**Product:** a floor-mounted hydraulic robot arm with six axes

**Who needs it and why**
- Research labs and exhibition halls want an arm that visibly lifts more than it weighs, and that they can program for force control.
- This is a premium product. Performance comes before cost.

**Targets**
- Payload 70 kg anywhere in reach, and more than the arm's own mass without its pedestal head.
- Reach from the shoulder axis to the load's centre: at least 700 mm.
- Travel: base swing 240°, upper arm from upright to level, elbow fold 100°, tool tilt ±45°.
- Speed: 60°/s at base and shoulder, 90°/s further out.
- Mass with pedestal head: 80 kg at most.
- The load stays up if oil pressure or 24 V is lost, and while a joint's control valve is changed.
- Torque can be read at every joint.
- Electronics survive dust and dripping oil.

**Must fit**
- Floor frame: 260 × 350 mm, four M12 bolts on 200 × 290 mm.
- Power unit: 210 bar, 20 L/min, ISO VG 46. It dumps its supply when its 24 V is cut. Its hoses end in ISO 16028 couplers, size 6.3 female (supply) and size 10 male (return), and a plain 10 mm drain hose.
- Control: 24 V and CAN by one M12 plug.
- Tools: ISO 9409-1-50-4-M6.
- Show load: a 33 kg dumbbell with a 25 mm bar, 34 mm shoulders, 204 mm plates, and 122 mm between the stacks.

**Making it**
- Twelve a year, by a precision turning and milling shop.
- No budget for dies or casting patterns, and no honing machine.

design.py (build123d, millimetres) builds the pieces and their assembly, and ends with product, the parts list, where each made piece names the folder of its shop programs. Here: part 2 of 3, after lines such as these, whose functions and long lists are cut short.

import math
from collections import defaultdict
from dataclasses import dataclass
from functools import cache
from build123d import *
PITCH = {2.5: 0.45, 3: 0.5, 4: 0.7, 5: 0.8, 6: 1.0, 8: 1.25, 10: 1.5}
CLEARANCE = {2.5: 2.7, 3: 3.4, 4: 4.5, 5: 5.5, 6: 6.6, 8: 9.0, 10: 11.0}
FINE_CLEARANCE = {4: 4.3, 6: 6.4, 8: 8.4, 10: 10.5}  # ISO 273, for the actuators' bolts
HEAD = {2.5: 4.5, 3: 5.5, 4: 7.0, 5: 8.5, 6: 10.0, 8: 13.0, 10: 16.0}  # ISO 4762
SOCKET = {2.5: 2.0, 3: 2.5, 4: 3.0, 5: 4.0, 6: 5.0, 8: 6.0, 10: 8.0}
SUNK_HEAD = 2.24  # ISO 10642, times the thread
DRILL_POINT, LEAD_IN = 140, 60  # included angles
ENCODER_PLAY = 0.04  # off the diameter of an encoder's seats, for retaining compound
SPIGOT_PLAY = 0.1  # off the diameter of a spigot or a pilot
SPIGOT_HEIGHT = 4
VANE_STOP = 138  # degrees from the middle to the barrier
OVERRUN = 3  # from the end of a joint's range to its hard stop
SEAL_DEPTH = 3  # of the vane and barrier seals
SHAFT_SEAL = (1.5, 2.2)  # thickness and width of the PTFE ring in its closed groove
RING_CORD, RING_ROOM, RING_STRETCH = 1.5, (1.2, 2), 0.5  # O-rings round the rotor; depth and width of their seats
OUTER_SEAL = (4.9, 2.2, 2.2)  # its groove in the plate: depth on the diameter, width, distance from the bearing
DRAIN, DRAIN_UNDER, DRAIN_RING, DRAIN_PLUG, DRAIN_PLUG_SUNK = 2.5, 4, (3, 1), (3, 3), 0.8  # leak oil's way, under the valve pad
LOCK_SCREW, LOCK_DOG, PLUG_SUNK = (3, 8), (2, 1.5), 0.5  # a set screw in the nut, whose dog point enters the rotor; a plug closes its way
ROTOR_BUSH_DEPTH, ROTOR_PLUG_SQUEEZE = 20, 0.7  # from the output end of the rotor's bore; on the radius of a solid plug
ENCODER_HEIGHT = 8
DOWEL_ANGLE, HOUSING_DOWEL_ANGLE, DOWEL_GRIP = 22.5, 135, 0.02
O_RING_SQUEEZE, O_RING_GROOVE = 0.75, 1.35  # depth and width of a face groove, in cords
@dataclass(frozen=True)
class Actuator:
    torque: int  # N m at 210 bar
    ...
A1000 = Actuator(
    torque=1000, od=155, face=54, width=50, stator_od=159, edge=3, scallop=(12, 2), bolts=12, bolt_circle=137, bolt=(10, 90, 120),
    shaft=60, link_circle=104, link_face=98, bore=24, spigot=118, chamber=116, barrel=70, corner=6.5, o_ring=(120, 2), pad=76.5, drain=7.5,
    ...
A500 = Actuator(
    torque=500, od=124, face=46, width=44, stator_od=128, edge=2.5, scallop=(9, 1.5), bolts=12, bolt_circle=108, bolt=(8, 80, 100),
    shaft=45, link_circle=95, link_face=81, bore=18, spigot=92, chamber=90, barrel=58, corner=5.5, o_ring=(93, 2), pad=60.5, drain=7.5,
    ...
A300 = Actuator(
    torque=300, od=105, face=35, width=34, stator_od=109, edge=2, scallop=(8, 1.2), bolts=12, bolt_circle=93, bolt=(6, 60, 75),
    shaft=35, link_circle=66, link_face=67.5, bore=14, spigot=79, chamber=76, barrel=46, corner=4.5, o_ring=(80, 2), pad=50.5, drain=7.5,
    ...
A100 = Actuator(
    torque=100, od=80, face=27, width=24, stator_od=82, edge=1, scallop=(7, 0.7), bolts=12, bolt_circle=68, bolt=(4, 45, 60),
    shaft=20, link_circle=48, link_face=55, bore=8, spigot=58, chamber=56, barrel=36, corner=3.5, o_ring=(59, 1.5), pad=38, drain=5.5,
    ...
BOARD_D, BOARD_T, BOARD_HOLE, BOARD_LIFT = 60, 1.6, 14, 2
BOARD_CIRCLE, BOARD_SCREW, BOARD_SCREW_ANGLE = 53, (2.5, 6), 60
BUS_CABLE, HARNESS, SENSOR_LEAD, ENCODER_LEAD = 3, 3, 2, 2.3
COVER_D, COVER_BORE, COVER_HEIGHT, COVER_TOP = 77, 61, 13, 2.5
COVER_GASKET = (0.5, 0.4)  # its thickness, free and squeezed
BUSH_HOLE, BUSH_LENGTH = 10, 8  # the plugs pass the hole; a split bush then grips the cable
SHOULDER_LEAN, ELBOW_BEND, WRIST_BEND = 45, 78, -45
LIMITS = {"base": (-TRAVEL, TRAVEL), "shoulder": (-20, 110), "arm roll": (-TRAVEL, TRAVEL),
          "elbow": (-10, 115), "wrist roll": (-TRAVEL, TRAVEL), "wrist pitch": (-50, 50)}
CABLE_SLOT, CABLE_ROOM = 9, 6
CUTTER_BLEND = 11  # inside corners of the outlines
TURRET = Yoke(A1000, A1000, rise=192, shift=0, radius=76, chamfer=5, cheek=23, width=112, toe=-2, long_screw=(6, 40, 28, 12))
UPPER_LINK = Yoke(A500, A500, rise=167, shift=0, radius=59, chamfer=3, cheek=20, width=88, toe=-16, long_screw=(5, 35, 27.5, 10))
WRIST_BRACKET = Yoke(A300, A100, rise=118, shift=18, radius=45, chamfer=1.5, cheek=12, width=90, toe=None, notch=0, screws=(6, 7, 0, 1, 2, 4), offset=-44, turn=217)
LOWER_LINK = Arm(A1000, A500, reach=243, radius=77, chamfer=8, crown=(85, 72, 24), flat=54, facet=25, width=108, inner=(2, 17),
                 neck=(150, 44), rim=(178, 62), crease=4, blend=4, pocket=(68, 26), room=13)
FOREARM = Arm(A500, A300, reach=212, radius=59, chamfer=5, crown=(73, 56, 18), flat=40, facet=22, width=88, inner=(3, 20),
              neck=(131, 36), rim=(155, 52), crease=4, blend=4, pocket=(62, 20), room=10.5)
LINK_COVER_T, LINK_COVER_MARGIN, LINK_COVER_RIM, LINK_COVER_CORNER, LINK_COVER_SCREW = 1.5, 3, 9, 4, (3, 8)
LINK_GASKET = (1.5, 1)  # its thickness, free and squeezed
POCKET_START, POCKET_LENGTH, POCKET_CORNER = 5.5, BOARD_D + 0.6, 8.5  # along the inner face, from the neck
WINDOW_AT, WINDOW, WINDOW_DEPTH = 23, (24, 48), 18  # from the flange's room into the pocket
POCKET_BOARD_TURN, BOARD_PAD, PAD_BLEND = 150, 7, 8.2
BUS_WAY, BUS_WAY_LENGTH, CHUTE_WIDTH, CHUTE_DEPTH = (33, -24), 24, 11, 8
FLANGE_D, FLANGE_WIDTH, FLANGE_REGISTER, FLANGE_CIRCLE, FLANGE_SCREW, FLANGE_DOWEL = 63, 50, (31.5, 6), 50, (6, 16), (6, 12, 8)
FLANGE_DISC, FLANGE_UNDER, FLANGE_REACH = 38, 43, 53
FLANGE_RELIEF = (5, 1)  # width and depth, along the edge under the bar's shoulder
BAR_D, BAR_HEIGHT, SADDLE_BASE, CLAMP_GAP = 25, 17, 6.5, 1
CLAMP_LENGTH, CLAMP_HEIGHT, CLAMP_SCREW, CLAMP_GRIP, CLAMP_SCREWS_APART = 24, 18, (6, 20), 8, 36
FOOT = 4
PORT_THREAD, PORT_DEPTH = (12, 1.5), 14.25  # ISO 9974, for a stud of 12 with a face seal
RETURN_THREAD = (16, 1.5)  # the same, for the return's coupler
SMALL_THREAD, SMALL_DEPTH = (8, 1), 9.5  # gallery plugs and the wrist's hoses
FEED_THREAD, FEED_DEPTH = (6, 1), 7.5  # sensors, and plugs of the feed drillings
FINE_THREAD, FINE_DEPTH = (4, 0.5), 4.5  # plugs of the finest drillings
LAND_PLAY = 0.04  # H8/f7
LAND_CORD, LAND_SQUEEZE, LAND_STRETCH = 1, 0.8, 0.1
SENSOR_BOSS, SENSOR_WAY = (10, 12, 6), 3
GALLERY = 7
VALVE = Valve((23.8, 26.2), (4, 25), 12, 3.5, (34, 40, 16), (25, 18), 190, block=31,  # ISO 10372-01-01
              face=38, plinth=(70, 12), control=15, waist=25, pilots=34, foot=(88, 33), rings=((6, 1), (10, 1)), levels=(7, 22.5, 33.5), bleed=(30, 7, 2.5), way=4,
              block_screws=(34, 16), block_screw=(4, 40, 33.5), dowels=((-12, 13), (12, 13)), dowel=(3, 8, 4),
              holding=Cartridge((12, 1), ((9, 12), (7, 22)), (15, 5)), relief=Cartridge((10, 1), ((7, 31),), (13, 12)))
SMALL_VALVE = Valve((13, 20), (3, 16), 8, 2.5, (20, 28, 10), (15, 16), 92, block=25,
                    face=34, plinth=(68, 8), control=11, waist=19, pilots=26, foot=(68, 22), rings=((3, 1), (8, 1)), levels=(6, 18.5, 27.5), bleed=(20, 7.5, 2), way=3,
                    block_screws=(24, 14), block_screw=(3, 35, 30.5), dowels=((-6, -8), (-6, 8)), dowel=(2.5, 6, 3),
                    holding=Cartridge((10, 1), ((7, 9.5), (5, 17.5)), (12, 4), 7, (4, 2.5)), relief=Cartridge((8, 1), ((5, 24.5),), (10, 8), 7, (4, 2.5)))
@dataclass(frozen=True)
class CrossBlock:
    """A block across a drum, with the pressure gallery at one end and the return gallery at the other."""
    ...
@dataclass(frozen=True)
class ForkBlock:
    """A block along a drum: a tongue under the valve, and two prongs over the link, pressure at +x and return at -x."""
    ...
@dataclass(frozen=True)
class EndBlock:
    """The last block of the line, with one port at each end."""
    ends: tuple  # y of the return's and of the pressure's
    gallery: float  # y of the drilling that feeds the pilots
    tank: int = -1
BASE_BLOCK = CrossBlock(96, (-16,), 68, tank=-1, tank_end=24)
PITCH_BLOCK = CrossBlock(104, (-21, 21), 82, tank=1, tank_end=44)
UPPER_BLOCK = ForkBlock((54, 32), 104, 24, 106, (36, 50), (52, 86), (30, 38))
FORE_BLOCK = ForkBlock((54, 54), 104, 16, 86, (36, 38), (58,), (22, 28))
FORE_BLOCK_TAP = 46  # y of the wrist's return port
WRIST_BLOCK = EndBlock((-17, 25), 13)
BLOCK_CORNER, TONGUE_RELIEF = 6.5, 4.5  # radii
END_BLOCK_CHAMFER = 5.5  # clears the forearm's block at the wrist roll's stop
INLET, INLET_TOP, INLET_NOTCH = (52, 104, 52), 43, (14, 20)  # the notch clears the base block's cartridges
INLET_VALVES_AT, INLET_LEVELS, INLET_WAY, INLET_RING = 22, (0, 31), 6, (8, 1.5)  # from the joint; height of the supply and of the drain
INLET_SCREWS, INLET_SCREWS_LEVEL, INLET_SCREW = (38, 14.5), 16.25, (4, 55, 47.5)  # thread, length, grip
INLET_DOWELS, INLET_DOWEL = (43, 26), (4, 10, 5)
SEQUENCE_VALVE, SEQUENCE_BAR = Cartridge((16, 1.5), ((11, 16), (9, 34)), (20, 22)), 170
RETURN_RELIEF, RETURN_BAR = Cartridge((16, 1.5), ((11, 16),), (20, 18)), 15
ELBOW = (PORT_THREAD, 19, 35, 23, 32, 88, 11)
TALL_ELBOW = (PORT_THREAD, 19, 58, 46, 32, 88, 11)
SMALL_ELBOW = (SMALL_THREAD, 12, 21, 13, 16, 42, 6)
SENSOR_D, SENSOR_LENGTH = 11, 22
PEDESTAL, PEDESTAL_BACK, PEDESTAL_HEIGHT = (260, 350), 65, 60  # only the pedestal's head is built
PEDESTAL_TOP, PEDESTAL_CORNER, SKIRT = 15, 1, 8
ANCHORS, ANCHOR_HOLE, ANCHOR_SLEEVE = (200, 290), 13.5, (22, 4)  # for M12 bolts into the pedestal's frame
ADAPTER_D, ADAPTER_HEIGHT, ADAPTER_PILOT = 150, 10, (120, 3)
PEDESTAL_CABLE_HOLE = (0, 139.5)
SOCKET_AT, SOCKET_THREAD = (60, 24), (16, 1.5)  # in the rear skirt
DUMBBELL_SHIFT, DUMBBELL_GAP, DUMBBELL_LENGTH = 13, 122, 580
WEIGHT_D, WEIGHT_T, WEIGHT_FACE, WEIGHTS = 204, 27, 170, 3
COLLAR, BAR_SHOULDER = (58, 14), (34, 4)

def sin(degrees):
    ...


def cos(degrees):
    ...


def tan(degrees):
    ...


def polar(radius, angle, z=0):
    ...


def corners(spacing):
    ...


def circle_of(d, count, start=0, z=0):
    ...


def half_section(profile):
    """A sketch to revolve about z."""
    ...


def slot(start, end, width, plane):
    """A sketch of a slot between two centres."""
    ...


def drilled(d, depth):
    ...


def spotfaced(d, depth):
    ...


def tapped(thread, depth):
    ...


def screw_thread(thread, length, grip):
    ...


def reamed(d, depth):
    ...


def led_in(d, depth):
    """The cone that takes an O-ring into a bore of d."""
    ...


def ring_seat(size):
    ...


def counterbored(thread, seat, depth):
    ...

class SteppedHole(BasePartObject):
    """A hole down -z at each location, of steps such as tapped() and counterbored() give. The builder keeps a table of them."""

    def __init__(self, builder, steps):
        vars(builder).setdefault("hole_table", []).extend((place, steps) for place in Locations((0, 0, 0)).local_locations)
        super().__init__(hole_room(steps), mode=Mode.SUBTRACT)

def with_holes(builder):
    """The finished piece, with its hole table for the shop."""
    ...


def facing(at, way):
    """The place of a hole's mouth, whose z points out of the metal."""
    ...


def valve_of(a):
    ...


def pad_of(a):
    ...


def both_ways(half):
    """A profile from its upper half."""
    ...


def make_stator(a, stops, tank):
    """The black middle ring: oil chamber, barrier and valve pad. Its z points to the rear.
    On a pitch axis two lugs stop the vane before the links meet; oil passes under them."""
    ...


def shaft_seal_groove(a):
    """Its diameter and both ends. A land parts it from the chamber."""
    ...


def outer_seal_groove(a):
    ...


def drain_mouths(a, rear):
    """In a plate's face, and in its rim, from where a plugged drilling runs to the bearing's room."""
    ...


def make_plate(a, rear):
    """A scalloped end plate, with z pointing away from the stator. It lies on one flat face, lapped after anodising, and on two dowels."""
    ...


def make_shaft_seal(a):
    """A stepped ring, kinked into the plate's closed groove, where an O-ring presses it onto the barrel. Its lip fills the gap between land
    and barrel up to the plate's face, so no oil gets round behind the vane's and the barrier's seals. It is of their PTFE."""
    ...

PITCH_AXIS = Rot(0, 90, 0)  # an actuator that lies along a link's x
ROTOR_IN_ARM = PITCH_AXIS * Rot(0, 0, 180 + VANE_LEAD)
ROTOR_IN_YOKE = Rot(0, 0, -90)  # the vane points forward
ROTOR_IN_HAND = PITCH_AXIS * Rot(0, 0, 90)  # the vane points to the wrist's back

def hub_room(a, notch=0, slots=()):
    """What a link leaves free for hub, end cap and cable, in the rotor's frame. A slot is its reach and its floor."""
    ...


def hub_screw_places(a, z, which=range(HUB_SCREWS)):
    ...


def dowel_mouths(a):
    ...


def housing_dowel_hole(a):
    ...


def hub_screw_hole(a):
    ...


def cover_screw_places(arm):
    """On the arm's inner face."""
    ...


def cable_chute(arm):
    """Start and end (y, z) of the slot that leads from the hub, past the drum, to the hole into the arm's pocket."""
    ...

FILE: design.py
def pocket_outline(arm):
    """On the arm's inner face; it is round at the end toward the drum."""
    half = arm.pocket[0] / 2
    with BuildSketch() as outline:
        with Locations((0, POCKET_START + POCKET_LENGTH - half)):
            Circle(half)
            Rectangle(2 * half, 2 * half, align=(Align.CENTER, Align.MIN), mode=Mode.INTERSECT)
            Rectangle(2 * half, POCKET_LENGTH - half, align=(Align.CENTER, Align.MAX))
        fillet(outline.vertices().group_by(Axis.Y)[0], POCKET_CORNER)
    return outline.sketch


def cover_outline(arm):
    with BuildSketch() as outline:
        with Locations((0, LINK_COVER_MARGIN)):
            RectangleRounded(arm.pocket[0] + 2 * LINK_COVER_RIM, arm.cover_length, LINK_COVER_CORNER, align=(Align.CENTER, Align.MIN))
        with Locations(*cover_screw_places(arm)):
            Circle(CLEARANCE[LINK_COVER_SCREW[0]] / 2, mode=Mode.SUBTRACT)
    return outline.sketch


@cache
def arm_beam(arm):
    x, z, slope = arm.crown
    flat, half = arm.flat / 2, arm.width / 2
    with BuildPart() as beam:
        with BuildSketch(Plane((x, 0, z), x_dir=(cos(slope), 0, sin(slope)), z_dir=(-sin(slope), 0, cos(slope)))):
            Polygon((0, -flat), (0, flat), (-arm.facet, half), (-arm.reach, half), (-arm.reach, -half), (-arm.facet, -half), align=None)
        extrude(amount=arm.reach, both=True)
        split(bisect_by=arm.inner_plane, keep=Keep.BOTTOM)
        split(bisect_by=Plane.XY.offset(0.6 * arm.radius), keep=Keep.TOP)
        split(bisect_by=Plane.XY.offset(arm.rim[0] + 2), keep=Keep.BOTTOM)
        fillet(beam.edges().filter_by(lambda edge: edge.bounding_box().size.Z > arm.radius), arm.crease)
    return beam.part


@cache
def make_arm(arm):
    """Lower link or forearm."""
    a, b = arm.on, arm.holds
    (neck, neck_radius), (rim, rim_radius) = arm.neck, arm.rim
    with BuildPart() as link:
        disc = half_section([(0, 0), (arm.radius, 0), (arm.radius, a.link_face, arm.chamfer), (0, a.link_face)])
        revolve(PITCH_AXIS * disc, Axis.X)
        revolve(half_section([(0, neck), (neck_radius, neck), (rim_radius, rim), (rim_radius, arm.end, 1), (0, arm.end)]), Axis.Z)
        ends = link.part
        add(arm_beam(arm))
        fillet(new_edges(ends, arm_beam(arm), combined=link.part), arm.blend)
        with BuildSketch(Plane.YZ.offset(a.hub_start)):
            Circle(arm.clear)
        extrude(amount=-arm.reach, mode=Mode.SUBTRACT)
        with Locations(ROTOR_IN_ARM):
            add(hub_room(a, 0, ((a.hub[2] / 2 + 14, a.recess), (a.hub[0] / 2 + 2.5, a.hub[1] + CABLE_ROOM))), mode=Mode.SUBTRACT)
        # Room for the next actuator's encoder, the pocket for its board, and the cables' ways
        deck, floor = arm.reach - b.deck - 1, arm.floor
        step = [(b.spigot / 2, deck), (COVER_D / 2 + 1, deck)] if b.spigot > COVER_D + 2 else []
        revolve(half_section([(0, arm.end), (b.spigot / 2 + 0.6, arm.end), (b.spigot / 2, arm.end - 0.6), *step, (COVER_D / 2 + 1, floor), (0, floor)]), Axis.Z, mode=Mode.SUBTRACT)
        depth, pocket = arm.pocket[1], pocket_outline(arm)
        with BuildSketch(arm.inner_plane.offset(-depth)):
            add(pocket)
        extrude(amount=depth + 2, mode=Mode.SUBTRACT)
        with BuildSketch(arm.inner_plane.offset(-depth)):  # three pads reach under the board from the nearest walls
            add(pocket)
            for angle in (BOARD_SCREW_ANGLE + POCKET_BOARD_TURN + 120 * k for k in range(3)):
                screw = polar(BOARD_CIRCLE / 2, angle) + Vector(0, POCKET_START + POCKET_LENGTH / 2)
                add(slot(screw, screw + polar(BOARD_D, 90 * round(angle / 90)), BOARD_PAD, Plane.XY), mode=Mode.SUBTRACT)
            offset(amount=-PAD_BLEND)
            offset(amount=PAD_BLEND)
        extrude(amount=-BOARD_LIFT, mode=Mode.SUBTRACT)
        with Locations(arm.board_seat), PolarLocations(BOARD_CIRCLE / 2, 3, BOARD_SCREW_ANGLE):
            SteppedHole(link, tapped(BOARD_SCREW[0], BOARD_SCREW[1] - BOARD_T + 0.8))
        with BuildSketch(Plane.XY.offset(floor)):
            with Locations((WINDOW_AT, 0)):
                RectangleRounded(*WINDOW, 8.5)
        extrude(amount=-WINDOW_DEPTH, mode=Mode.SUBTRACT)
        extrude(slot(*cable_chute(arm), CHUTE_WIDTH, Plane.YZ), a.hub_start + 2 * CABLE_ROOM, mode=Mode.SUBTRACT)
        with Locations(arm.bus_mouth * Pos(0, 0, 1.5 * CHUTE_DEPTH)):
            SteppedHole(link, drilled(BUSH_HOLE, 1.5 * CHUTE_DEPTH + BUS_WAY_LENGTH))
        wall = rim_radius - arm.harness_mouth.position.Y
        with Locations(arm.harness_mouth * Pos(0, 0, wall)):
            SteppedHole(link, spotfaced(BUSH_HOLE, wall + 2))
        with Locations(arm.inner_plane), Locations(*cover_screw_places(arm)):
            SteppedHole(link, tapped(LINK_COVER_SCREW[0], LINK_COVER_SCREW[1]))
        with Locations((0, 0, arm.end)), Locations(*b.bolt_places(ties=False)):
            SteppedHole(link, tapped(b.bolt[0], b.bolt[2] - b.bolt_seat - b.face + 1.6 * PITCH[b.bolt[0]]))
        with Locations(*b.dowel_places(arm.end)):
            SteppedHole(link, housing_dowel_hole(b))
        with Locations(ROTOR_IN_ARM):
            with Locations(*hub_screw_places(a, a.link_face)):
                SteppedHole(link, hub_screw_hole(a))
            with Locations(*dowel_mouths(a)):
                SteppedHole(link, reamed(a.dowel[0], a.dowel[2] + 1))
    return with_holes(link)


@cache
def make_link_cover(arm):
    """It closes the pocket in the arm's inner face."""
    with BuildPart() as cover:
        extrude(cover_outline(arm), LINK_COVER_T)
    return cover.part


@cache
def make_link_gasket(arm):
    """Closed-cell sponge, which the thin cover can squeeze all round."""
    with BuildPart() as gasket:
        with BuildSketch():
            add(cover_outline(arm))
            add(pocket_outline(arm), mode=Mode.SUBTRACT)
        extrude(amount=LINK_GASKET[0])
    return gasket.part


FLANGE_AT = Pos(DUMBBELL_SHIFT - WRIST_BRACKET.shift, 0, FLANGE_REACH)  # the middle of its face, from the wrist pitch actuator


def flange_screw_places(z=0):
    return circle_of(FLANGE_CIRCLE, 4, 45, z)


@cache
def make_tool_flange():
    """The last link: a disc on the wrist's hub, and the face for tools, ISO 9409-1-50-4-M6."""
    a, thickness = A100, FLANGE_REACH - FLANGE_UNDER
    with BuildPart() as flange:
        with BuildSketch(Plane.YZ.offset(a.hub_start)) as outline:
            Circle(FLANGE_DISC)
            Rectangle(FLANGE_WIDTH, FLANGE_REACH, align=(Align.CENTER, Align.MIN))
            fillet(outline.vertices().filter_by(lambda v: 1 < v.Y < FLANGE_REACH - 1), CUTTER_BLEND)
        extrude(amount=a.link_face - a.hub_start)
        with BuildSketch(Plane(FLANGE_AT)):
            Circle(FLANGE_D / 2)
            Rectangle(FLANGE_D, FLANGE_WIDTH, mode=Mode.INTERSECT)
            Rectangle(a.link_face - FLANGE_AT.position.X, FLANGE_WIDTH, align=(Align.MIN, Align.CENTER))
        extrude(amount=-thickness)
        with Locations((a.link_face, 0, FLANGE_REACH)):  # the bar's shoulder passes here
            Box(2 * FLANGE_RELIEF[0], FLANGE_D, 2 * FLANGE_RELIEF[1], mode=Mode.SUBTRACT)
        with Locations(ROTOR_IN_HAND):
            add(hub_room(a), mode=Mode.SUBTRACT)
            with Locations(*hub_screw_places(a, a.link_face)):
                SteppedHole(flange, hub_screw_hole(a))
            with Locations(*dowel_mouths(a)):
                SteppedHole(flange, reamed(a.dowel[0], a.dowel[2] + 1))
        radius, depth = FLANGE_REGISTER[0] / 2, FLANGE_REGISTER[1]
        revolve(FLANGE_AT * half_section([(0, 0), (radius + 0.5, 0), (radius, -0.5), (radius, -depth), (0, -depth)]), Axis(FLANGE_AT), mode=Mode.SUBTRACT)
        with Locations(FLANGE_AT):
            with Locations(*flange_screw_places()):
                SteppedHole(flange, tapped(FLANGE_SCREW[0], thickness + 2 * PITCH[FLANGE_SCREW[0]]))
            with Locations((FLANGE_CIRCLE / 2, 0)):
                SteppedHole(flange, reamed(FLANGE_DOWEL[0], thickness + 1))
    return with_holes(flange)


@cache
def make_bar_saddle():
    """The lower half of the clamp, with its origin on the tool flange."""
    top, spigot = BAR_HEIGHT - CLAMP_GAP / 2, (FLANGE_REGISTER[0] - SPIGOT_PLAY) / 2
    with BuildPart() as saddle:
        with BuildSketch():
            Circle(FLANGE_D / 2)
            Rectangle(FLANGE_D, FLANGE_WIDTH, mode=Mode.INTERSECT)
        extrude(amount=SADDLE_BASE)
        Box(CLAMP_LENGTH, FLANGE_WIDTH, top, align=(Align.CENTER, Align.CENTER, Align.MIN))
        revolve(half_section([(0, -SPIGOT_HEIGHT), (spigot, -SPIGOT_HEIGHT, 0.5), (spigot, 0), (0, 0)]), Axis.Z)
        with Locations(Pos(0, 0, BAR_HEIGHT) * PITCH_AXIS):
            Cylinder(BAR_D / 2, 2 * FLANGE_D, mode=Mode.SUBTRACT)
        with Locations(*flange_screw_places(SADDLE_BASE)):
            SteppedHole(saddle, drilled(CLEARANCE[FLANGE_SCREW[0]], SADDLE_BASE + 1))
        with Locations(facing((FLANGE_CIRCLE / 2, 0, 0), (0, 0, -1))):
            SteppedHole(saddle, reamed(FLANGE_DOWEL[0] - DOWEL_GRIP, SADDLE_BASE))
        with Locations(*circle_of(CLAMP_SCREWS_APART, 2, 90, top)):
            SteppedHole(saddle, tapped(CLAMP_SCREW[0], CLAMP_SCREW[1] - CLAMP_GRIP - CLAMP_GAP + 1.5))
    return with_holes(saddle)


@cache
def make_bar_cap():
    """The upper half of the clamp, about the bar's middle."""
    with BuildPart() as cap:
        with BuildSketch(Plane.YZ) as outline:
            with Locations((0, CLAMP_GAP / 2)):
                Rectangle(FLANGE_WIDTH, CLAMP_HEIGHT, align=(Align.CENTER, Align.MIN))
            chamfer(outline.vertices().group_by(Axis.Y)[-1], 3)
            Circle(BAR_D / 2, mode=Mode.SUBTRACT)
        extrude(amount=CLAMP_LENGTH / 2, both=True)
        with Locations(*circle_of(CLAMP_SCREWS_APART, 2, 90, CLAMP_GAP / 2 + CLAMP_HEIGHT)):
            SteppedHole(cap, counterbored(CLAMP_SCREW[0], CLAMP_HEIGHT - CLAMP_GRIP, CLAMP_HEIGHT + 1))
    return with_holes(cap)


# ---------------------------------------------------------------- Valve blocks
# A passage is (what closes it, its mouth, its steps).

MOUTHS = {"port": (PORT_THREAD, PORT_DEPTH), "supply": (PORT_THREAD, PORT_DEPTH), "return": (RETURN_THREAD, PORT_DEPTH), "nipple": (PORT_THREAD, PORT_DEPTH),
          "small port": (SMALL_THREAD, SMALL_DEPTH), "sensor": (FEED_THREAD, FEED_DEPTH),
          "gallery plug": (SMALL_THREAD, FEED_DEPTH), "feed plug": (FEED_THREAD, FEED_DEPTH), "small plug": (FINE_THREAD, FINE_DEPTH),
          "bleed screw": (FEED_THREAD, FEED_DEPTH), "small bleed screw": (FINE_THREAD, FINE_DEPTH)}
UP, DOWN = (0, 0, 1), (0, 0, -1)


def passage(closed_by, at, way, depth, d=None):
    """A tapped mouth, and behind it a drilling of the tap drill's size or of d."""
    (_, tap_drill, least), thread = tapped(*MOUTHS[closed_by])
    steps = drilled(tap_drill, least) + drilled(d, depth) if d else drilled(tap_drill, max(least, depth))
    return closed_by, facing(at, way), steps + (thread,)


def cavity(cartridge):
    """Each land is narrower than the one before, so no O-ring is pushed across a thread or a cross hole."""
    (_, tap_drill, least), thread = tapped(cartridge.thread, cartridge.thread_depth)
    (first, _), starts = cartridge.lands[0], [start for _, start in cartridge.lands]
    steps = drilled(tap_drill, starts[0]) if starts[0] < 2 * least else drilled(tap_drill, least) + drilled(first + 1, starts[0])
    for (d, start), end in zip(cartridge.lands, [*(start - 1 for start in starts[1:]), starts[-1] + cartridge.land[0] + 0.5]):
        steps += led_in(d, start) + reamed(d, end)
    return steps + (thread,)


def core_passages(a, tank, pressure_level, tank_level, front):
    """What lies under every servo valve. Each control port leads outward and down to the waist of a holding valve, and from its nose, the side
    that it holds, down to the stator; a relief valve joins the two there, and each has its bleed screw. The return port runs on to the foot, where it takes the bearings' leak oil."""
    valve = valve_of(a)
    top, r, end, (relief, holding, link) = valve.face, valve.port_circle / 2, valve.foot[0] / 2, valve.levels
    ports = (r, 0, link), (-r, 0, link), (0, -tank * r, pressure_level), (0, tank * r, tank_level)
    (thread, _, grip), (dowel, length, proud) = valve.block_screw, valve.dowel
    found = [*(("block screw", Pos(0, 0, top) * place, counterbored(thread, top - grip, top + 1)) for place in corners(valve.block_screws)),
             *(("dowel", facing((x, y, 0), DOWN), reamed(dowel - DOWEL_GRIP, length - proud + 0.5)) for x, y in valve.dowels),
             *(("valve screw", Pos(0, 0, top) * place, screw_thread(*valve.screw, valve.body[2])) for place in corners(valve.screws)),
             *(("valve", facing((x, y, top), UP), drilled(valve.port, top - level)) for x, y, level in ports),
             ("drain ring", facing((a.drain / 2, tank * r, 0), DOWN), ring_seat(valve.rings[1])),
             ("drain", facing((0, tank * r, 0), DOWN), drilled(DRAIN, tank_level)),
             ("relief valve", facing((-end, 0, relief), (-1, 0, 0)), cavity(valve.relief)),
             passage("bleed screw", (end, 0, relief), (1, 0, 0), end + r + 1, valve.way),
             # From the block's front to the room round the relief valve, which is open to the locked side at -x
             passage("small bleed screw", (-valve.bleed[0], -front, valve.bleed[1]), (0, -1, 0), front - 2, valve.bleed[2])]
    for side in (1, -1):
        closed_by, mouth = ("sensor", top + SENSOR_BOSS[2]) if valve is VALVE else ("small plug", top)
        found += [("holding valve", facing((side * end, 0, holding), (side, 0, 0)), cavity(valve.holding)),
                  ("ring", facing((side * valve.control, 0, 0), DOWN), ring_seat(valve.rings[0]) + drilled(valve.port, holding + 1)),
                  passage("small plug", (side * valve.plinth[0] / 2, 0, link), (side, 0, 0), valve.plinth[0] / 2 - r + 1, valve.way if valve is SMALL_VALVE else None),
                  passage(closed_by, (side * valve.waist, 0, mouth), UP, mouth - holding, min(SENSOR_WAY, valve.port))]
    return found


def inlet_screw_places(x):
    return [facing((x, y * INLET_SCREWS[0] / 2, INLET_SCREWS_LEVEL + z * INLET_SCREWS[1] / 2), (-1, 0, 0)) for y in (-1, 1) for z in (-1, 1)]


def inlet_dowel_places(way):
    return [facing((-VALVE.foot[0] / 2, side * INLET_DOWELS[0], INLET_DOWELS[1]), (way, 0, 0)) for side in (-1, 1)]


def cross_passages(a, block):
    y, py, start, (z, pilot) = block.width / 2, block.galleries / 2, -VALVE.foot[0] / 2, block.levels
    found = core_passages(a, block.tank, z, z, y)
    for side in (-1, 1):
        mouth, length = (start, side * py, z), (max(0, *block.ports) if side == block.tank else VALVE.pilots) + 2.5 - start
        found += [passage("port", (port, side * py, VALVE.block), UP, VALVE.block - z) for port in block.ports]
        found += [("inlet", facing(mouth, (-1, 0, 0)), drilled(GALLERY, length)) if block is BASE_BLOCK else passage("gallery plug", mouth, (-1, 0, 0), length),
                  passage("feed plug", (0, side * y, z), (0, side, 0), y - VALVE.port_circle / 2 + 1),
                  passage("feed plug", (side * VALVE.pilots, -block.tank * y, pilot), (0, -block.tank, 0), y + 1, VALVE.port)]
    if block is BASE_BLOCK:
        found += [("inlet screw", place, screw_thread(*INLET_SCREW)) for place in inlet_screw_places(start)]
        found += [("inlet dowel", place, reamed(INLET_DOWEL[0], INLET_DOWEL[2] + 0.5)) for place in inlet_dowel_places(-1)]
    return found


def inlet_passages():
    """The supply reaches the nose of the sequence valve, whose waist feeds the pressure gallery. Under its setting it shuts the supply off and
    vents that gallery to the drain, at its thread's end. The return passes under the nose of a relief valve, which also opens to the drain."""
    joint, y, z, (supply, drain), side = -VALVE.foot[0] / 2, BASE_BLOCK.galleries / 2, BASE_BLOCK.levels[0], INLET_LEVELS, -BASE_BLOCK.tank
    x, end, half, out = joint - INLET_VALVES_AT, joint - INLET[0], INLET[1] / 2, (-1, 0, 0)
    (thread, _, grip), (dowel, length, proud) = INLET_SCREW, INLET_DOWEL
    return [*(("screw", place, counterbored(thread, INLET[0] - grip, INLET[0] + 1)) for place in inlet_screw_places(end)),
            *(("dowel", place, reamed(dowel - DOWEL_GRIP, length - proud + 0.5)) for place in inlet_dowel_places(1)),
            *(("ring", facing((joint, at, z), (1, 0, 0)), ring_seat(INLET_RING) + drilled(GALLERY, INLET_VALVES_AT)) for at in (y, -y)),
            ("sequence valve", facing((x, side * y, INLET_TOP), UP), cavity(SEQUENCE_VALVE) + drilled(GALLERY, INLET_TOP - supply)),
            ("return relief valve", facing((x, -side * y, INLET_TOP), UP), cavity(RETURN_RELIEF) + drilled(GALLERY, INLET_TOP - z)),
            passage("supply", (end, side * y, supply), out, x - end + 1, INLET_WAY),
            passage("return", (end, -side * y, z), out, x - end + 1, GALLERY),
            passage("nipple", (end, 0, drain), out, x - end + 1, INLET_WAY),
            passage("gallery plug", (x, -side * half, drain), (0, -side, 0), half + y, INLET_WAY)]


def fork_passages(a, block):
    top, r, front, half = VALVE.block, VALVE.port_circle / 2, VALVE.foot[1] / 2, block.width / 2
    pressure, tank, gallery = block.levels
    found = core_passages(a, block.tank, pressure, tank, front)
    for side, z, cross in zip((1, -1), (pressure, tank), block.cross):
        x = side * block.prong
        found += [passage("port", (x, y, top), UP, top - gallery + 1, 6) for y in block.ports]
        found += [passage("feed plug", (0, block.notch[1], z), (0, 1, 0), block.notch[1] - side * r + 1),
                  passage("feed plug", (side * half, cross, z), (side, 0, 0), half + 1),
                  passage("feed plug", (side * VALVE.pilots, -front, pressure), (0, -1, 0), front + block.cross[0], VALVE.port),
                  passage("gallery plug", (x, block.end, gallery), (0, 1, 0), block.end - cross + 1)]
    found += [passage("feed plug", (block.prong, block.cross[0], top), UP, top - gallery),  # from the pressure gallery up to its feed
              passage("small port" if block is FORE_BLOCK else "feed plug", (-half, block.cross[0], pressure), (-1, 0, 0), half, 5)]
    if block is FORE_BLOCK:  # two small ports on the far side feed the wrist
        found += [passage("small port", (-half, FORE_BLOCK_TAP, gallery), (-1, 0, 0), half - block.prong, 5)]
    return found


def end_passages(a, block):
    valve = valve_of(a)
    z, end = valve.levels[1], valve.foot[0] / 2
    found = core_passages(a, block.tank, z, z, -block.ends[0])
    for side, y in zip((-1, 1), block.ends):
        found += [passage("small port", (0, y, z), (0, side, 0), abs(y) - valve.port_circle / 2 + 0.5, valve.way),
                  passage("small plug", (side * end, block.gallery, z), (side, 0, 0), end, valve.way),
                  passage("feed plug", (side * valve.pilots, block.ends[1], z), (0, 1, 0), block.ends[1], valve.port)]
    return found


def passages_of(block):
    a = next(axle.size for axle in AXLES if axle.block is block)
    return {CrossBlock: cross_passages, ForkBlock: fork_passages, EndBlock: end_passages}[type(block)](a, block)


@cache
def make_valve_block(block):
    """The manifold between a stator's pad and its servo valve."""
    valve = SMALL_VALVE if block is WRIST_BLOCK else VALVE
    length, front = valve.foot[0], valve.foot[1] / 2
    with BuildPart() as piece:
        with BuildSketch(Plane.XY.offset(FOOT)) as outline:
            if isinstance(block, ForkBlock):
                for width, start in ((block.tongue[0], -block.tongue[1]), (length, -front), (block.width, block.start)):
                    with Locations((0, start)):
                        Rectangle(width, block.end - start, align=(Align.CENTER, Align.MIN))
                with Locations((0, block.notch[1])):
                    Rectangle(block.notch[0], block.end, align=(Align.CENTER, Align.MIN), mode=Mode.SUBTRACT)
                fillet(outline.vertices().filter_by(lambda v: abs(v.X) < block.width / 2 - 1 and 0 < v.Y < block.end - 1), BLOCK_CORNER)
                if block is FORE_BLOCK:  # the wrist's block swings past these corners
                    fillet(outline.vertices().group_by(Axis.Y)[0], BLOCK_CORNER)
                with Locations((0, -front - TONGUE_RELIEF)), GridLocations(block.tongue[0] + 3, 0, 2, 1):  # room for the pilots' plugs
                    Circle(TONGUE_RELIEF, mode=Mode.SUBTRACT)
            elif isinstance(block, CrossBlock):
                Rectangle(length, block.width)
                with Locations((block.tank_end, block.tank * (front + block.width / 2))):
                    RectangleRounded(length, block.width, BLOCK_CORNER, align=(Align.MIN, Align.CENTER), mode=Mode.SUBTRACT)
            else:
                with Locations((0, sum(block.ends) / 2)):
                    Rectangle(length, block.ends[1] - block.ends[0])
                chamfer(outline.vertices().group_by(Axis.Y)[0], END_BLOCK_CHAMFER)
        extrude(amount=valve.block - FOOT)
        with BuildSketch():
            Rectangle(*valve.foot)
        extrude(amount=FOOT)
        with BuildSketch(Plane.XY.offset(valve.block)):  # the plinth
            quarter = [(valve.plinth[0] / 2, valve.plinth[1] / 2), (valve.body[0] / 2, valve.body[1] / 2)]
            half = [*quarter, *((-x, y) for x, y in reversed(quarter))]
            Polygon(*half, *((-x, -y) for x, y in half), align=None)
        extrude(amount=valve.face - valve.block)
        if valve is VALVE:
            with BuildSketch(Plane.XY.offset(valve.face)), GridLocations(2 * valve.waist, 0, 2, 1):
                RectangleRounded(*SENSOR_BOSS[:2], 2)
            extrude(amount=SENSOR_BOSS[2])
        for _, mouth, steps in passages_of(block):
            with Locations(mouth):
                SteppedHole(piece, steps)
    return with_holes(piece)


@cache
def make_inlet_block():
    """It takes the power unit's three hoses: supply, return and drain."""
    with BuildPart() as piece:
        with BuildSketch(Plane.XY.offset(INLET_TOP)), Locations((-VALVE.foot[0] / 2, 0)):
            Rectangle(*INLET[:2], align=(Align.MAX, Align.CENTER))
            RectangleRounded(2 * INLET_NOTCH[0], INLET_NOTCH[1], BLOCK_CORNER, mode=Mode.SUBTRACT)
        extrude(amount=-INLET[2])
        for _, mouth, steps in inlet_passages():
            with Locations(mouth):
                SteppedHole(piece, steps)
    return with_holes(piece)


# ---------------------------------------------------------------- Pedestal

SKIRT_HEIGHT = PEDESTAL_HEIGHT - PEDESTAL_TOP


@cache
def make_pedestal_top():
    """Its origin lies on the base's axis, in its upper face."""
    thread = A1000.bolt[0]
    with BuildPart() as top:
        with BuildSketch():
            with Locations((0, PEDESTAL_BACK)):
                RectangleRounded(*PEDESTAL, PEDESTAL_CORNER)
            Circle(ADAPTER_PILOT[0] / 2, mode=Mode.SUBTRACT)
        extrude(amount=-PEDESTAL_TOP)
        with Locations((0, PEDESTAL_BACK)), GridLocations(*ANCHORS, 2, 2):
            SteppedHole(top, drilled(ANCHOR_HOLE, PEDESTAL_TOP + 1))
        with Locations(PEDESTAL_CABLE_HOLE):
            SteppedHole(top, drilled(BUSH_HOLE, PEDESTAL_TOP + 1))
        with Locations(*A1000.bolt_places(ties=False)):
            SteppedHole(top, tapped(thread, PEDESTAL_TOP + 2 * PITCH[thread]))
    return with_holes(top)


@cache
def make_skirt(length, socket=False):
    """A length of flat bar on edge, along x."""
    with BuildPart() as skirt:
        Box(length, SKIRT, SKIRT_HEIGHT, align=(Align.CENTER, Align.CENTER, Align.MIN))
        if socket:
            with Locations(facing((SOCKET_AT[0], SKIRT / 2, SOCKET_AT[1]), (0, 1, 0))):
                SteppedHole(skirt, tapped(SOCKET_THREAD, SKIRT + 2 * SOCKET_THREAD[1]))
    return with_holes(skirt)


def make_anchor_sleeve():
    """It carries an anchor bolt's clamping force down to the frame."""
    d, wall = ANCHOR_SLEEVE
    with BuildPart() as sleeve:
        with BuildSketch():
            Circle(d / 2)
            Circle(d / 2 - wall, mode=Mode.SUBTRACT)
        extrude(amount=SKIRT_HEIGHT)
    return sleeve.part


SIDE_SKIRT, END_SKIRT = PEDESTAL[1] - 2 * SKIRT, PEDESTAL[0]
ADAPTER_BORE, ADAPTER_STEP = A1000.mount[0] + 2, ADAPTER_HEIGHT - SPIGOT_HEIGHT - 1
ADAPTER_PROFILE = [(A1000.spigot / 2, ADAPTER_STEP), (ADAPTER_BORE / 2, ADAPTER_STEP), (ADAPTER_BORE / 2, -ADAPTER_PILOT[1], 0.3),
                   ((ADAPTER_PILOT[0] - 2 * SPIGOT_PLAY) / 2, -ADAPTER_PILOT[1], 0.6), ((ADAPTER_PILOT[0] - 2 * SPIGOT_PLAY) / 2, 0),
                   (ADAPTER_D / 2, 0, 0.5), (ADAPTER_D / 2, ADAPTER_HEIGHT, 0.5), (A1000.spigot / 2, ADAPTER_HEIGHT, 0.6)]


@cache
def make_base_adapter():
    """It centres the base actuator on the pedestal."""
    with BuildPart() as adapter:
        revolve(half_section(ADAPTER_PROFILE), Axis.Z)
        with Locations((0, 0, ADAPTER_HEIGHT)), Locations(*A1000.bolt_places(ties=False)):
            SteppedHole(adapter, drilled(FINE_CLEARANCE[A1000.bolt[0]], ADAPTER_HEIGHT + 1))
        with Locations(*A1000.dowel_places(ADAPTER_HEIGHT)):
            SteppedHole(adapter, reamed(A1000.housing_dowel[0], ADAPTER_HEIGHT + 1))
    return with_holes(adapter)


# ---------------------------------------------------------------- Bought parts


def hexagon(across_flats, plane):
    with BuildSketch(plane) as sketch:
        RegularPolygon(across_flats / 2, 6, major_radius=False)
    return sketch.sketch


@cache
def turned(*profile):
    with BuildPart() as part:
        revolve(half_section(profile), Axis.Z)
    return part.part


def ring(inside, outside, height, chamfer=0.3):
    return turned((inside / 2, 0, chamfer), (outside / 2, 0, chamfer), (outside / 2, height, chamfer), (inside / 2, height, chamfer))


@cache
def make_screw(d, length, sunk=False):
    """ISO 4762, or ISO 10642 if sunk."""
    top = 0 if sunk else d
    head = [(d / 2, -(SUNK_HEAD - 1) * d / 2), (SUNK_HEAD * d / 2, 0)] if sunk else [(d / 2, 0), (HEAD[d] / 2, 0), (HEAD[d] / 2, d, d / 10)]
    with BuildPart() as screw:
        revolve(half_section([(0, -length), (d / 2, -length, min(0.12 * d, 0.6)), *head, (0, top)]), Axis.Z)
        extrude(hexagon(SOCKET[d] * (0.8 if sunk else 1), Plane.XY.offset(top)), -d * (0.4 if sunk else 0.55), mode=Mode.SUBTRACT)
    return screw.part


def make_dowel(d, length):
    return turned((0, 0), (d / 2, 0, d / 10), (d / 2, length, d / 10), (0, length))

@cache
def make_o_ring(bore, cord):
    with BuildPart() as part:
        Torus((bore + cord) / 2, cord / 2)
    return part.part


def cord_span(a):
    return round(a.width - 2 * SEAL_DEPTH - a.cord_room, 1)


@cache
def make_cord(d, span, legs):
    """Bent to a U along z, with its legs toward -x."""
    with BuildPart() as cord:
        with BuildLine():
            FilletPolyline((-legs, 0, span / 2), (0, 0, span / 2), (0, 0, -span / 2), (-legs, 0, -span / 2), radius=0.6 * d)
        with BuildSketch(Plane.YZ.offset(-legs)), Locations((0, span / 2)):
            Circle(d / 2)
        sweep()
    return cord.part


def make_bearing(a, cup):
    """Tapered roller bearing, ISO 355: the cup, or the cone with its rollers and cage. It opens toward +z."""
    _, od, width, cup_width, _ = a.bearing
    shoulder, ledge, cage = (size / 2 for size in a.abutment)
    small, large = ledge - 1, od / 2 - 1.5
    if cup:
        return turned((small, 0), (od / 2, 0, 0.6), (od / 2, cup_width, 0.3), (large, cup_width))
    return turned((a.shaft / 2, 0, 0.5), (shoulder + 1.5, 0), (shoulder + 1.5, -cage), (small - 0.5, -cage), (small - 0.02, 0), (large - 0.02, cup_width),
                  (large - 1, width - 0.5), (a.cone_face / 2, width - 0.5), (a.cone_face / 2, width), (a.shaft / 2, width, 0.5))


@cache
def make_key(a):
    width, height, length, *_ = a.key
    with BuildPart() as key:
        Box(height, width, length, align=(Align.MIN, Align.CENTER, Align.MAX))
        chamfer(key.edges().filter_by(Axis.Z), 0.3)
    return key.part


def make_encoder(a, rotor):
    bore, middle, od = a.encoder
    return ring(bore, middle, ENCODER_HEIGHT) if rotor else ring(middle + 0.2, od - ENCODER_PLAY, ENCODER_HEIGHT, 0.5)


def valve_plug(valve):
    """Where the harness meets the valve."""
    return Vector(0, valve.body[1] / 2 + 4, valve.body[2] + valve.motor[1] / 2)


@cache
def make_servo_valve(valve):
    d, height = valve.motor
    plug = valve_plug(valve)
    with BuildPart() as part:
        Box(*valve.body, align=(Align.CENTER, Align.CENTER, Align.MIN))
        chamfer(part.edges().filter_by(Axis.Z), 1.5)
        revolve(half_section([(0, valve.body[2]), (d / 2, valve.body[2]), (d / 2, valve.body[2] + height, 2), (0, valve.body[2] + height)]), Axis.Z)
        with BuildSketch(Plane.XZ):
            with Locations((0, plug.Z)):
                Circle(d / 5)
        extrude(amount=-plug.Y)
        with Locations((0, 0, valve.body[2])), GridLocations(*valve.screws, 2, 2):
            Hole(CLEARANCE[valve.screw[0]] / 2)
    return part.part


@cache
def make_plug(d, length):
    with BuildPart() as plug:
        revolve(half_section([(0, -length), (d / 2, -length, 0.5), (d / 2, 0, 0.4), (0, 0)]), Axis.Z)
        extrude(hexagon(d / 2, Plane.XY), -length / 2, mode=Mode.SUBTRACT)
    return plug.part


@cache
def make_lock_screw():
    """ISO 4028, with a long dog point."""
    (d, length), (dog, point) = LOCK_SCREW, LOCK_DOG
    with BuildPart() as screw:
        revolve(half_section([(0, -length), (dog / 2, -length, 0.1), (dog / 2, point - length), (d / 2, point - length, 0.3), (d / 2, 0, 0.3), (0, 0)]), Axis.Z)
        extrude(hexagon(d / 2, Plane.XY), -2, mode=Mode.SUBTRACT)
    return screw.part


def stud_length(closed_by):
    (_, pitch), depth = MOUTHS[closed_by]
    return depth - 1.5 * pitch


@cache
def make_bleed_screw(kind):
    """Its cone shuts the narrower drilling behind the thread; a turn back lets the oil out."""
    (d, pitch), depth = MOUTHS[kind]
    length, shank, seat = stud_length(kind), (d - pitch) / 2 - 0.2, depth + 2 * pitch - 0.5
    with BuildPart() as screw:
        revolve(half_section([(0, -seat - shank / 2), (shank / 2, -seat - shank / 2), (shank, -seat), (shank, -length), (d / 2, -length, 0.3),
                              (d / 2, 0, 0.4), (0, 0)]), Axis.Z)
        extrude(hexagon(d / 2, Plane.XY), -length / 2, mode=Mode.SUBTRACT)
    return screw.part


@cache
def make_pressure_sensor():
    stud = FEED_THREAD[0] / 2
    with BuildPart() as sensor:
        revolve(half_section([(0, -stud_length("sensor")), (stud, -stud_length("sensor"), 0.5), (stud, 0), (SENSOR_D / 2 - 1, 0),
                              (SENSOR_D / 2 - 1, SENSOR_LENGTH, 1.5), (0, SENSOR_LENGTH)]), Axis.Z)
        extrude(hexagon(SENSOR_D - 1, Plane.XY), 6)
    return sensor.part


@cache
def make_cartridge(cartridge):
    (d, pitch), (head, height), (length, ring_at) = cartridge.thread, cartridge.head, cartridge.land
    z = 1.5 * pitch - cartridge.thread_depth
    profile = [(0, height), (head / 2, height, 0.5), (head / 2, 0), (d / 2, 0), (d / 2, z, 0.5)]
    for bore, start in cartridge.lands:
        land, waist, floor = (bore - LAND_PLAY) / 2, bore / 2 - 0.5, bore / 2 - LAND_SQUEEZE * LAND_CORD
        upper, lower = (-start - ring_at + side * O_RING_GROOVE * LAND_CORD / 2 for side in (1, -1))
        profile += [(waist, z), (waist, -start - 1), (land, -start - 1), (land, upper), (floor, upper), (floor, lower), (land, lower), (land, -start - length, 0.3)]
        z = -start - length
    with BuildPart() as valve:
        revolve(half_section([*profile, (0, z)]), Axis.Z)
        extrude(hexagon(d / 2, Plane.XY.offset(height)), -4, mode=Mode.SUBTRACT)
    return valve.part


def nose_thread(elbow):
    return SMALL_THREAD if elbow is SMALL_ELBOW else (14, 1.5)


def nose_length(elbow):
    return 6 if elbow is SMALL_ELBOW else 9


@cache
def make_elbow(elbow):
    """A swivel elbow, which is turned to suit its hose and then locked; its outlet points along x."""
    (stud, _), size, height, outlet, nose, _, hose = elbow
    length = stud_length("small port" if elbow is SMALL_ELBOW else "port")
    with BuildPart() as part:
        revolve(half_section([(0, -length), (stud / 2, -length, 0.6), (stud / 2, 0), (0.4 * size, 0), (0.4 * size, outlet - size / 2), (0.55 * size, outlet - size / 2, 1),
                              (0.55 * size, outlet + 0.4 * size, 1), (0, outlet + 0.4 * size)]), Axis.Z)
        extrude(hexagon(size, Plane.XY), 0.35 * size)
        extrude(hexagon(0.8 * size, Plane.XY.offset(outlet)), height - outlet)
        with BuildSketch(Plane.YZ):
            with Locations((0, outlet)):
                Circle(nose_thread(elbow)[0] / 2)
        extrude(amount=nose)
        with Locations((0, 0, outlet)):
            Cylinder(hose / 4, outlet + length, align=(Align.CENTER, Align.CENTER, Align.MAX), mode=Mode.SUBTRACT)
            Cylinder(hose / 4 - 0.2, nose, rotation=(0, 90, 0), align=(Align.CENTER, Align.CENTER, Align.MIN), mode=Mode.SUBTRACT)
    return part.part


@cache
def make_hose_end(elbow):
    """Swivel nut, nipple and crimped sleeve, along z from the elbow's nose."""
    _, size, _, _, nose, reach, hose = elbow
    length, nut, thread = reach - nose, nose_length(elbow) - 1.5, nose_thread(elbow)[0] / 2
    sleeve = hose / 2 + 1.8
    with BuildPart() as part:
        extrude(hexagon(0.92 * size, Plane.XY.offset(-nut)), 2 * nut)
        extrude(hexagon(0.8 * size, Plane.XY.offset(0.22 * length)), 0.12 * length)
        revolve(half_section([(0, 0), (hose / 2, 0), (hose / 2, 0.42 * length), (sleeve, 0.42 * length, 0.8), (sleeve, length, 0.8), (0, length)]), Axis.Z)
        revolve(half_section([(0, -nut), (thread, -nut), (thread, 0), (hose / 4, 0), (hose / 4, length), (0, length)]), Axis.Z, mode=Mode.SUBTRACT)
    return part.part


@cache
def make_coupler():
    """The male half of a flat-face quick coupler, ISO 16028 size 6.3."""
    stud, length = PORT_THREAD[0] / 2, stud_length("port")
    with BuildPart() as part:
        extrude(hexagon(19, Plane.XY), 14)
        revolve(half_section([(0, -length), (stud, -length, 0.6), (stud, 1), (8.1, 1), (8.1, 22), (7, 23), (7, 25), (8.1, 26), (8.1, 36, 1), (0, 36)]), Axis.Z)
        Cylinder(3, 72, mode=Mode.SUBTRACT)
    return part.part


@cache
def make_return_coupler():
    """The female half of a flat-face quick coupler, ISO 16028 size 10, with its sleeve."""
    stud, length = RETURN_THREAD[0] / 2, stud_length("return")
    with BuildPart() as part:
        extrude(hexagon(27, Plane.XY), 14)
        revolve(half_section([(0, -length), (stud, -length, 0.6), (stud, 1), (13, 1), (13, 34), (16, 34, 1), (16, 62, 1), (0, 62)]), Axis.Z)
        Cylinder(4.5, 124, mode=Mode.SUBTRACT)
    return part.part


@cache
def make_nipple():
    """A barbed stem for a hose of 10, without a valve."""
    stud, length = PORT_THREAD[0] / 2, stud_length("nipple")
    barbs = [point for z in (16, 22, 28) for point in ((4.8, z), (5.5, z), (4.8, z + 5))]
    with BuildPart() as part:
        extrude(hexagon(17, Plane.XY), 8)
        revolve(half_section([(0, -length), (stud, -length, 0.6), (stud, 1), (4.8, 1), *barbs, (0, barbs[-1][1])]), Axis.Z)
        Cylinder(3.5, 72, mode=Mode.SUBTRACT)
    return part.part


@cache
def make_socket():
    """M12 panel socket, IEC 61076-2-101."""
    stud = SOCKET_THREAD[0] / 2
    with BuildPart() as part:
        extrude(hexagon(19, Plane.XY), 4)
        revolve(half_section([(0, -SKIRT), (stud, -SKIRT, 0.6), (stud, 1), (6, 1), (6, 15, 0.6), (4.2, 15), (4.2, 7), (0, 7)]), Axis.Z)
    return part.part


def make_dumbbell_bar():
    end, inside, (shoulder, width) = DUMBBELL_LENGTH / 2, DUMBBELL_GAP / 2, BAR_SHOULDER
    half = [(BAR_D / 2, inside - width), (shoulder / 2, inside - width), (shoulder / 2, inside), (BAR_D / 2, inside), (BAR_D / 2, end, 2), (0, end)]
    return turned(*both_ways(half))


@cache
def make_weight_rim():
    with BuildPart() as rim:
        with BuildSketch(Plane.XZ) as section:
            with Locations((WEIGHT_FACE / 2, 0)):
                Rectangle((WEIGHT_D - WEIGHT_FACE) / 2, WEIGHT_T, align=Align.MIN)
            fillet(section.vertices().group_by(Axis.X)[-1], 10)
        revolve(axis=Axis.Z)
    return rim.part


def make_weight_centre():
    half = [(BAR_D / 2 + 0.25, 0), (22, 0), (25, 3), (WEIGHT_FACE / 2 - 5, 3), (WEIGHT_FACE / 2, 0.5)]
    return turned(*half, *((r, WEIGHT_T - z) for r, z in reversed(half)))


def make_collar():
    d, width = COLLAR
    return turned((BAR_D / 2, 0), (d / 2, 0, 1), (d / 2, width, 2), (d / 2 - 8, width), (d / 2 - 10, width - 3), (BAR_D / 2 + 3, width - 3), (BAR_D / 2 + 3, width + 4), (BAR_D / 2, width + 4))


# ---------------------------------------------------------------- Where the axes lie

BASE = Pos(0, 0, PEDESTAL_HEIGHT + ADAPTER_HEIGHT + A1000.face)
SHOULDER = BASE * Pos(0, 0, TURRET.rise)
LOWER_ARM = SHOULDER * Rot(SHOULDER_LEAN, 0, 0)
ARM_ROLL = LOWER_ARM * Pos(0, 0, LOWER_LINK.reach)
ELBOW_AXIS = ARM_ROLL * Pos(0, 0, UPPER_LINK.rise)
FORE_ARM = ELBOW_AXIS * Rot(ELBOW_BEND, 0, 0)
WRIST_ROLL = FORE_ARM * Pos(0, 0, FOREARM.reach)
HAND = WRIST_ROLL * WRIST_BRACKET.centre * Rot(WRIST_BEND, 0, 0)
TOOL = HAND * FLANGE_AT
GRIP = TOOL * Pos(0, 0, BAR_HEIGHT)


@dataclass(frozen=True)
class Axle:
    name: str
    size: Actuator
    on: str  # the body of its housing
    moves: str
    housing: Location
    rotor: Location
    pose: float
    speed: int
    block: object
    block_name: str
    notch: float = 0
    shut_in: tuple = None  # the arm whose flange holds its rear, and that arm's place
    own_stator: bool = False

    @property
    def hard_stops(self):
        """From the pose."""
        return [end + side * OVERRUN - self.pose for side, end in zip((-1, 1), LIMITS[self.name])]

    @property
    def lugs(self):
        """The vane's angles from its middle at the hard stops, unless the barrier is the stop."""
        way = heading(self.housing.inverse() * self.rotor, (1, 0, 0))
        stops = tuple(round(math.degrees(math.atan2(way.X, -way.Y)) + stop) for stop in self.hard_stops)
        return stops if stops[1] < VANE_STOP else ()

    @property
    def stator(self):
        """Its name and its shape."""
        name = f"{self.name.capitalize()} stator" if self.own_stator else f"Stator {self.size.torque}"
        return name, make_stator(self.size, self.lugs, self.block.tank)

    @property
    def rear(self):
        """The frame of the pieces behind the stator."""
        return self.housing * Rot(0, 180, 0)

    @property
    def nut(self):
        """The lock nut's frame; its set screw lies opposite the vane."""
        return self.rotor * Rot(0, 180, 0)

    @property
    def lock_angle(self):
        """Of that set screw, in the rear plate."""
        way = heading(self.rear.inverse() * self.nut, (1, 0, 0))
        return round(math.degrees(math.atan2(way.Y, way.X)))

    @property
    def sensor(self):
        return self.rear * Rot(0, 0, self.size.mount[2])

    @property
    def pad(self):
        return self.housing * pad_of(self.size)

    @property
    def valve(self):
        """A valve's pressure port lies under its plug; on the pitch blocks pressure comes from -y, so it is turned round."""
        return self.pad * Pos(0, 0, valve_of(self.size).face) * Rot(0, 0, 180 * (self.block.tank > 0))

    @property
    def board(self):
        return self.shut_in[1] * self.shut_in[0].board_seat if self.shut_in else self.deck * Pos(0, 0, BOARD_LIFT)

    @property
    def deck(self):
        return self.sensor * Pos(0, 0, self.size.deck)

    @property
    def cover(self):
        return self.deck * Pos(0, 0, COVER_GASKET[1])


AXLES = (
    Axle("base", A1000, "pedestal", "turret", BASE, BASE * ROTOR_IN_YOKE, 0, 60, BASE_BLOCK, "Base valve block", TURRET.notch),
    Axle("shoulder", A1000, "turret", "lower arm", SHOULDER * PITCH_AXIS, LOWER_ARM * ROTOR_IN_ARM, SHOULDER_LEAN, 60, PITCH_BLOCK, "Pitch valve block", own_stator=True),
    Axle("arm roll", A500, "lower arm", "upper arm", ARM_ROLL, ARM_ROLL * ROTOR_IN_YOKE, 0, 90, UPPER_BLOCK, "Arm roll valve block", UPPER_LINK.notch, (LOWER_LINK, LOWER_ARM)),
    Axle("elbow", A500, "upper arm", "forearm", ELBOW_AXIS * PITCH_AXIS, FORE_ARM * ROTOR_IN_ARM, ELBOW_BEND, 90, PITCH_BLOCK, "Pitch valve block", own_stator=True),
    Axle("wrist roll", A300, "forearm", "wrist", WRIST_ROLL, WRIST_ROLL * ROTOR_IN_YOKE, 0, 90, FORE_BLOCK, "Wrist roll valve block", WRIST_BRACKET.notch, (FOREARM, FORE_ARM)),
    Axle("wrist pitch", A100, "wrist", "hand", WRIST_ROLL * WRIST_BRACKET.housing, HAND * ROTOR_IN_HAND, WRIST_BEND, 90, WRIST_BLOCK, "Wrist pitch valve block"))

# The elbow in each hose port of a block, and the angle to which it is turned. With the arm bent back, a tall one lets the forearm's hose pass under its own.
OUTLETS = {"base": ((TALL_ELBOW, 170), (TALL_ELBOW, 180)),
           "shoulder": ((TALL_ELBOW, -70), (TALL_ELBOW, -60), (ELBOW, 90), (ELBOW, 80)),
           "arm roll": ((ELBOW, -15), (ELBOW, 60), (ELBOW, 160), (ELBOW, 42)),
           "elbow": ((TALL_ELBOW, -115), (ELBOW, -90), (ELBOW, 90), (TALL_ELBOW, -90)),
           "wrist roll": ((ELBOW, 55), (ELBOW, 135), (SMALL_ELBOW, 0), (SMALL_ELBOW, 0)),
           "wrist pitch": ((SMALL_ELBOW, 205), (SMALL_ELBOW, -25))}

# ---------------------------------------------------------------- Putting it together

CREAM, BLACK, DARK = "#eee6cb paint", "#1c1d20 paint", "#2b2e38 anodised aluminium"
STEEL, SEVENTY, SIXTY = "alloy steel 42CrMo4", "aluminium 7075-T6", "aluminium 6061-T6"
pieces, placed, bodies, joins = {}, defaultdict(list), defaultdict(list), []
names = defaultdict(list)  # of the copies, by axis and piece


def point(place, at=(0, 0, 0)):
    return (place * Pos(at)).position


def heading(place, way=(0, 0, 1)):
    return (point(place, way) - place.position).normalized()


def numbers(vector, digits=3):
    return [round(v, digits) + 0 for v in vector]


def made(material, finish):
    return {"material": material, "finish": finish}


def bought(name, finish="steel", **more):
    return {"bought": name, "finish": finish, **more}


def thread(male, size, start, end):
    return {"male": male, "d": size[0], "pitch": size[1], "from": list(start), "to": list(end)}


def stud(closed_by):
    return thread(True, MOUTHS[closed_by][0], (0, 0, 0), (0, 0, -stud_length(closed_by)))


def fit(name, entry, shape, body, places, way=(0, 0, 1), travel=60):
    """Places copies of a piece, and gives the steps that bring them in along their own way."""
    pieces[name] = entry if "bought" in entry else {"folder": name.lower().replace(" ", "_"), **entry}
    steps = {}
    for place in places if isinstance(places, list) else [places]:
        placed[name].append(place * shape)
        copy = f"{name}-{len(placed[name])}"
        bodies[body].append(copy)
        steps.setdefault(tuple(numbers(heading(place, way), 5)), []).append(copy)
    return [{"put": copies, "from": list(way), "travel": travel} for way, copies in steps.items()]


def last(name, back=0):
    return f"{name}-{len(placed[name]) - back}"


def together(*steps):
    """The parts of one bought unit, in one step."""
    return [{**steps[0][0], "put": [copy for step in steps for one in step for copy in one["put"]]}]


def group(name, steps, place, way=(0, 0, 1), travel=200):
    return [{"group": name, "steps": [{"put": steps[0]["put"]} if "put" in steps[0] else steps[0], *steps[1:]]},
            {"put": ["@" + name], "from": numbers(heading(place, way), 5), "travel": travel}]


def screws(size, body, places, sunk=False):
    """Class 12.9, sunk ones 10.9; all are set in threadlocker. The actuators' bolts are tightened to 700 MPa."""
    d, length = size[:2]
    name, standard = ("Countersunk screw", "ISO10642") if sunk else ("Socket screw", "ISO4762")
    return fit(f"{name} M{d}x{length}", bought(f"{standard} M{d}x{length}", "blackened steel"), make_screw(d, length, sunk), body, places, travel=length + 12)


def dowels(size, body, places, pressed_into):
    d, length, _ = size
    name = f"Dowel {d}x{length}"
    steps = fit(name, bought(f"hardened dowel pin ISO 8734 {d} x {length}"), make_dowel(d, length), body, places, travel=length + 10)
    joins.extend([last(name, k), pressed_into, "press"] for k in range(len(places)))
    return steps


def bush(body, place, pressed_into):
    """Along z from its inner end."""
    entry = bought(f"split cable bush {BUS_CABLE} x {BUSH_HOLE} x {BUSH_LENGTH}", "black rubber", material="rubber NBR")
    steps = fit("Cable bush", entry, ring(BUS_CABLE, BUSH_HOLE + 0.4, BUSH_LENGTH, 0.6), body, place, travel=25)
    joins.append([last("Cable bush"), pressed_into, "press"])
    return steps


def rotor_bush(axle):
    """It shuts the hollow rotor, so that nothing runs through it to the board. The last rotor has no cable, and takes a plug."""
    a, outside = axle.size, axle.size.bore + 0.4
    name, kind, shape = f"Rotor bush {a.bore}", f"split cable bush {BUS_CABLE} x", ring(BUS_CABLE, outside, BUSH_LENGTH, 0.6)
    if axle is AXLES[-1]:
        name, kind, shape = "Rotor plug", "sealing plug", make_dowel(a.bore + 2 * ROTOR_PLUG_SQUEEZE, BUSH_LENGTH)
    entry = bought(f"{kind} {a.bore} x {BUSH_LENGTH}", "black rubber", material="rubber NBR")
    steps = fit(name, entry, shape, axle.moves, axle.rotor * Pos(0, 0, a.rotor_top - ROTOR_BUSH_DEPTH - BUSH_LENGTH), travel=40)
    joins.append([last(name), names[axle.name][1], "press"])
    return steps


def plugs(kind, body, mouths):
    d, pitch = MOUTHS[kind][0]
    entry = bought(f"socket plug M{d}x{pitch} with thread seal", "blackened steel", threads=[stud(kind)])
    return fit(kind.capitalize(), entry, make_plug(d, stud_length(kind)), body, mouths, travel=15) if mouths else []


def bleed_screws(kind, way, body, mouths):
    """They let out the oil that the holding valves lock in. Each is screwed in until its cone meets the edge of the drilling, way."""
    d, pitch = MOUTHS[kind][0]
    sunk = 0.68 - (d - pitch - way) / 2 * (1 - tan(90 - DRILL_POINT / 2))  # 0.02 short of touching
    entry = bought(f"socket bleed screw M{d}x{pitch} with cone seat 350 bar", "zinc steel", threads=[stud(kind)])
    return fit(kind.capitalize(), entry, make_bleed_screw(kind), body, [mouth * Pos(0, 0, -sunk) for mouth in mouths], travel=15)


def o_rings(size, body, places, way, travel=20):
    name = f"{size[0]:g}x{size[1]:g}"
    return fit(f"O-ring {name}", bought(f"ORING {name}", "black rubber", material="rubber NBR"), make_o_ring(*size), body, places, way, travel)


def port_rings(size, body, mouths):
    return o_rings(size, body, [mouth * Pos(0, 0, -O_RING_SQUEEZE * size[1] / 2) for mouth in mouths], (0, 0, 1))


def seal_cord(a, under, legs, body, place):
    """It comes along x, like the seal over it."""
    entry = bought(f"NBR round cord {a.cord:g} x {cord_span(a) + 2 * legs:.0f}", "black rubber", material="rubber NBR")
    return fit(f"{under} cord {a.torque}", entry, make_cord(a.cord, cord_span(a), legs), body, place, (1, 0, 0), math.ceil(legs) + SEAL_DEPTH)


def outer_seal(axle, place):
    """In the plate's groove, once the bearing is in; it keeps the bearing's oil in and dirt out."""
    a, (floor, (start, _)), width = axle.size, outer_seal_groove(axle.size), OUTER_SEAL[1]
    entry = bought(f"PTFE rotary shaft seal with NBR energiser {a.neck:g} x {floor:g} x {width:g}", "#3a3630 plastic", material="rubber NBR")
    return fit(f"Outer seal {a.torque}", entry, ring(a.neck - 0.4, floor + 0.3, width, 0.4), axle.on, place * Pos(0, 0, start), travel=30)


def shaft_ring(axle, place):
    """Against the cone, between the rotor and its hub or nut."""
    a = axle.size
    return o_rings((a.shaft - RING_STRETCH, RING_CORD), axle.moves, place * Pos(0, 0, a.bearing_end + RING_ROOM[1] / 2), (0, 0, 1), 40)


def shaft_seal(axle, place, plate):
    a, name = axle.size, f"Shaft seal {axle.size.torque}"
    energiser = (a.barrel + 2 * SHAFT_SEAL[0] - RING_STRETCH, RING_CORD)
    steps = [*o_rings(energiser, axle.on, place * Pos(0, 0, sum(shaft_seal_groove(a)[1]) / 2), (0, 0, -1)),
             *fit(name, {**made("PTFE", "#8a6a42 plastic"), "flexible": True}, make_shaft_seal(a), axle.on, place * Pos(0, 0, a.width / 2), (0, 0, -1), 20)]
    joins.append([last(name), last(plate), "press"])
    return steps


def end_plate(axle, rear):
    a, place, body = axle.size, axle.rear if rear else axle.housing, axle.on
    name, (face, rim) = f"{'Rear' if rear else 'Front'} plate {a.torque}", drain_mouths(a, rear)
    plug = bought(f"ISO4026 M{DRAIN_PLUG[0]}x{DRAIN_PLUG[1]}", "blackened steel")  # in thread sealant
    if rear:
        dowel, pins = a.housing_dowel, [axle.housing * p for p in a.dowel_places(-a.face - a.housing_dowel[2])]
    else:
        dowel, pins = a.front_dowel, [place * p * Rot(180, 0, 0) for p in a.dowel_places(a.width / 2 + a.front_dowel[1] - a.front_dowel[2])]
    return [*fit(name, made(SEVENTY, "aluminium"), make_plate(a, rear), body, place),
            *fit("Drain plug", plug, make_plug(*DRAIN_PLUG), body, place * rim * Pos(0, 0, -DRAIN_PLUG_SUNK), travel=10),
            *shaft_seal(axle, place, name),
            *o_rings(a.o_ring, body, place * Pos(0, 0, (a.width + O_RING_SQUEEZE * a.o_ring[1]) / 2), (0, 0, -1)),
            *port_rings(DRAIN_RING, body, [place * face]), *dowels(dowel, body, pins, last(name))]
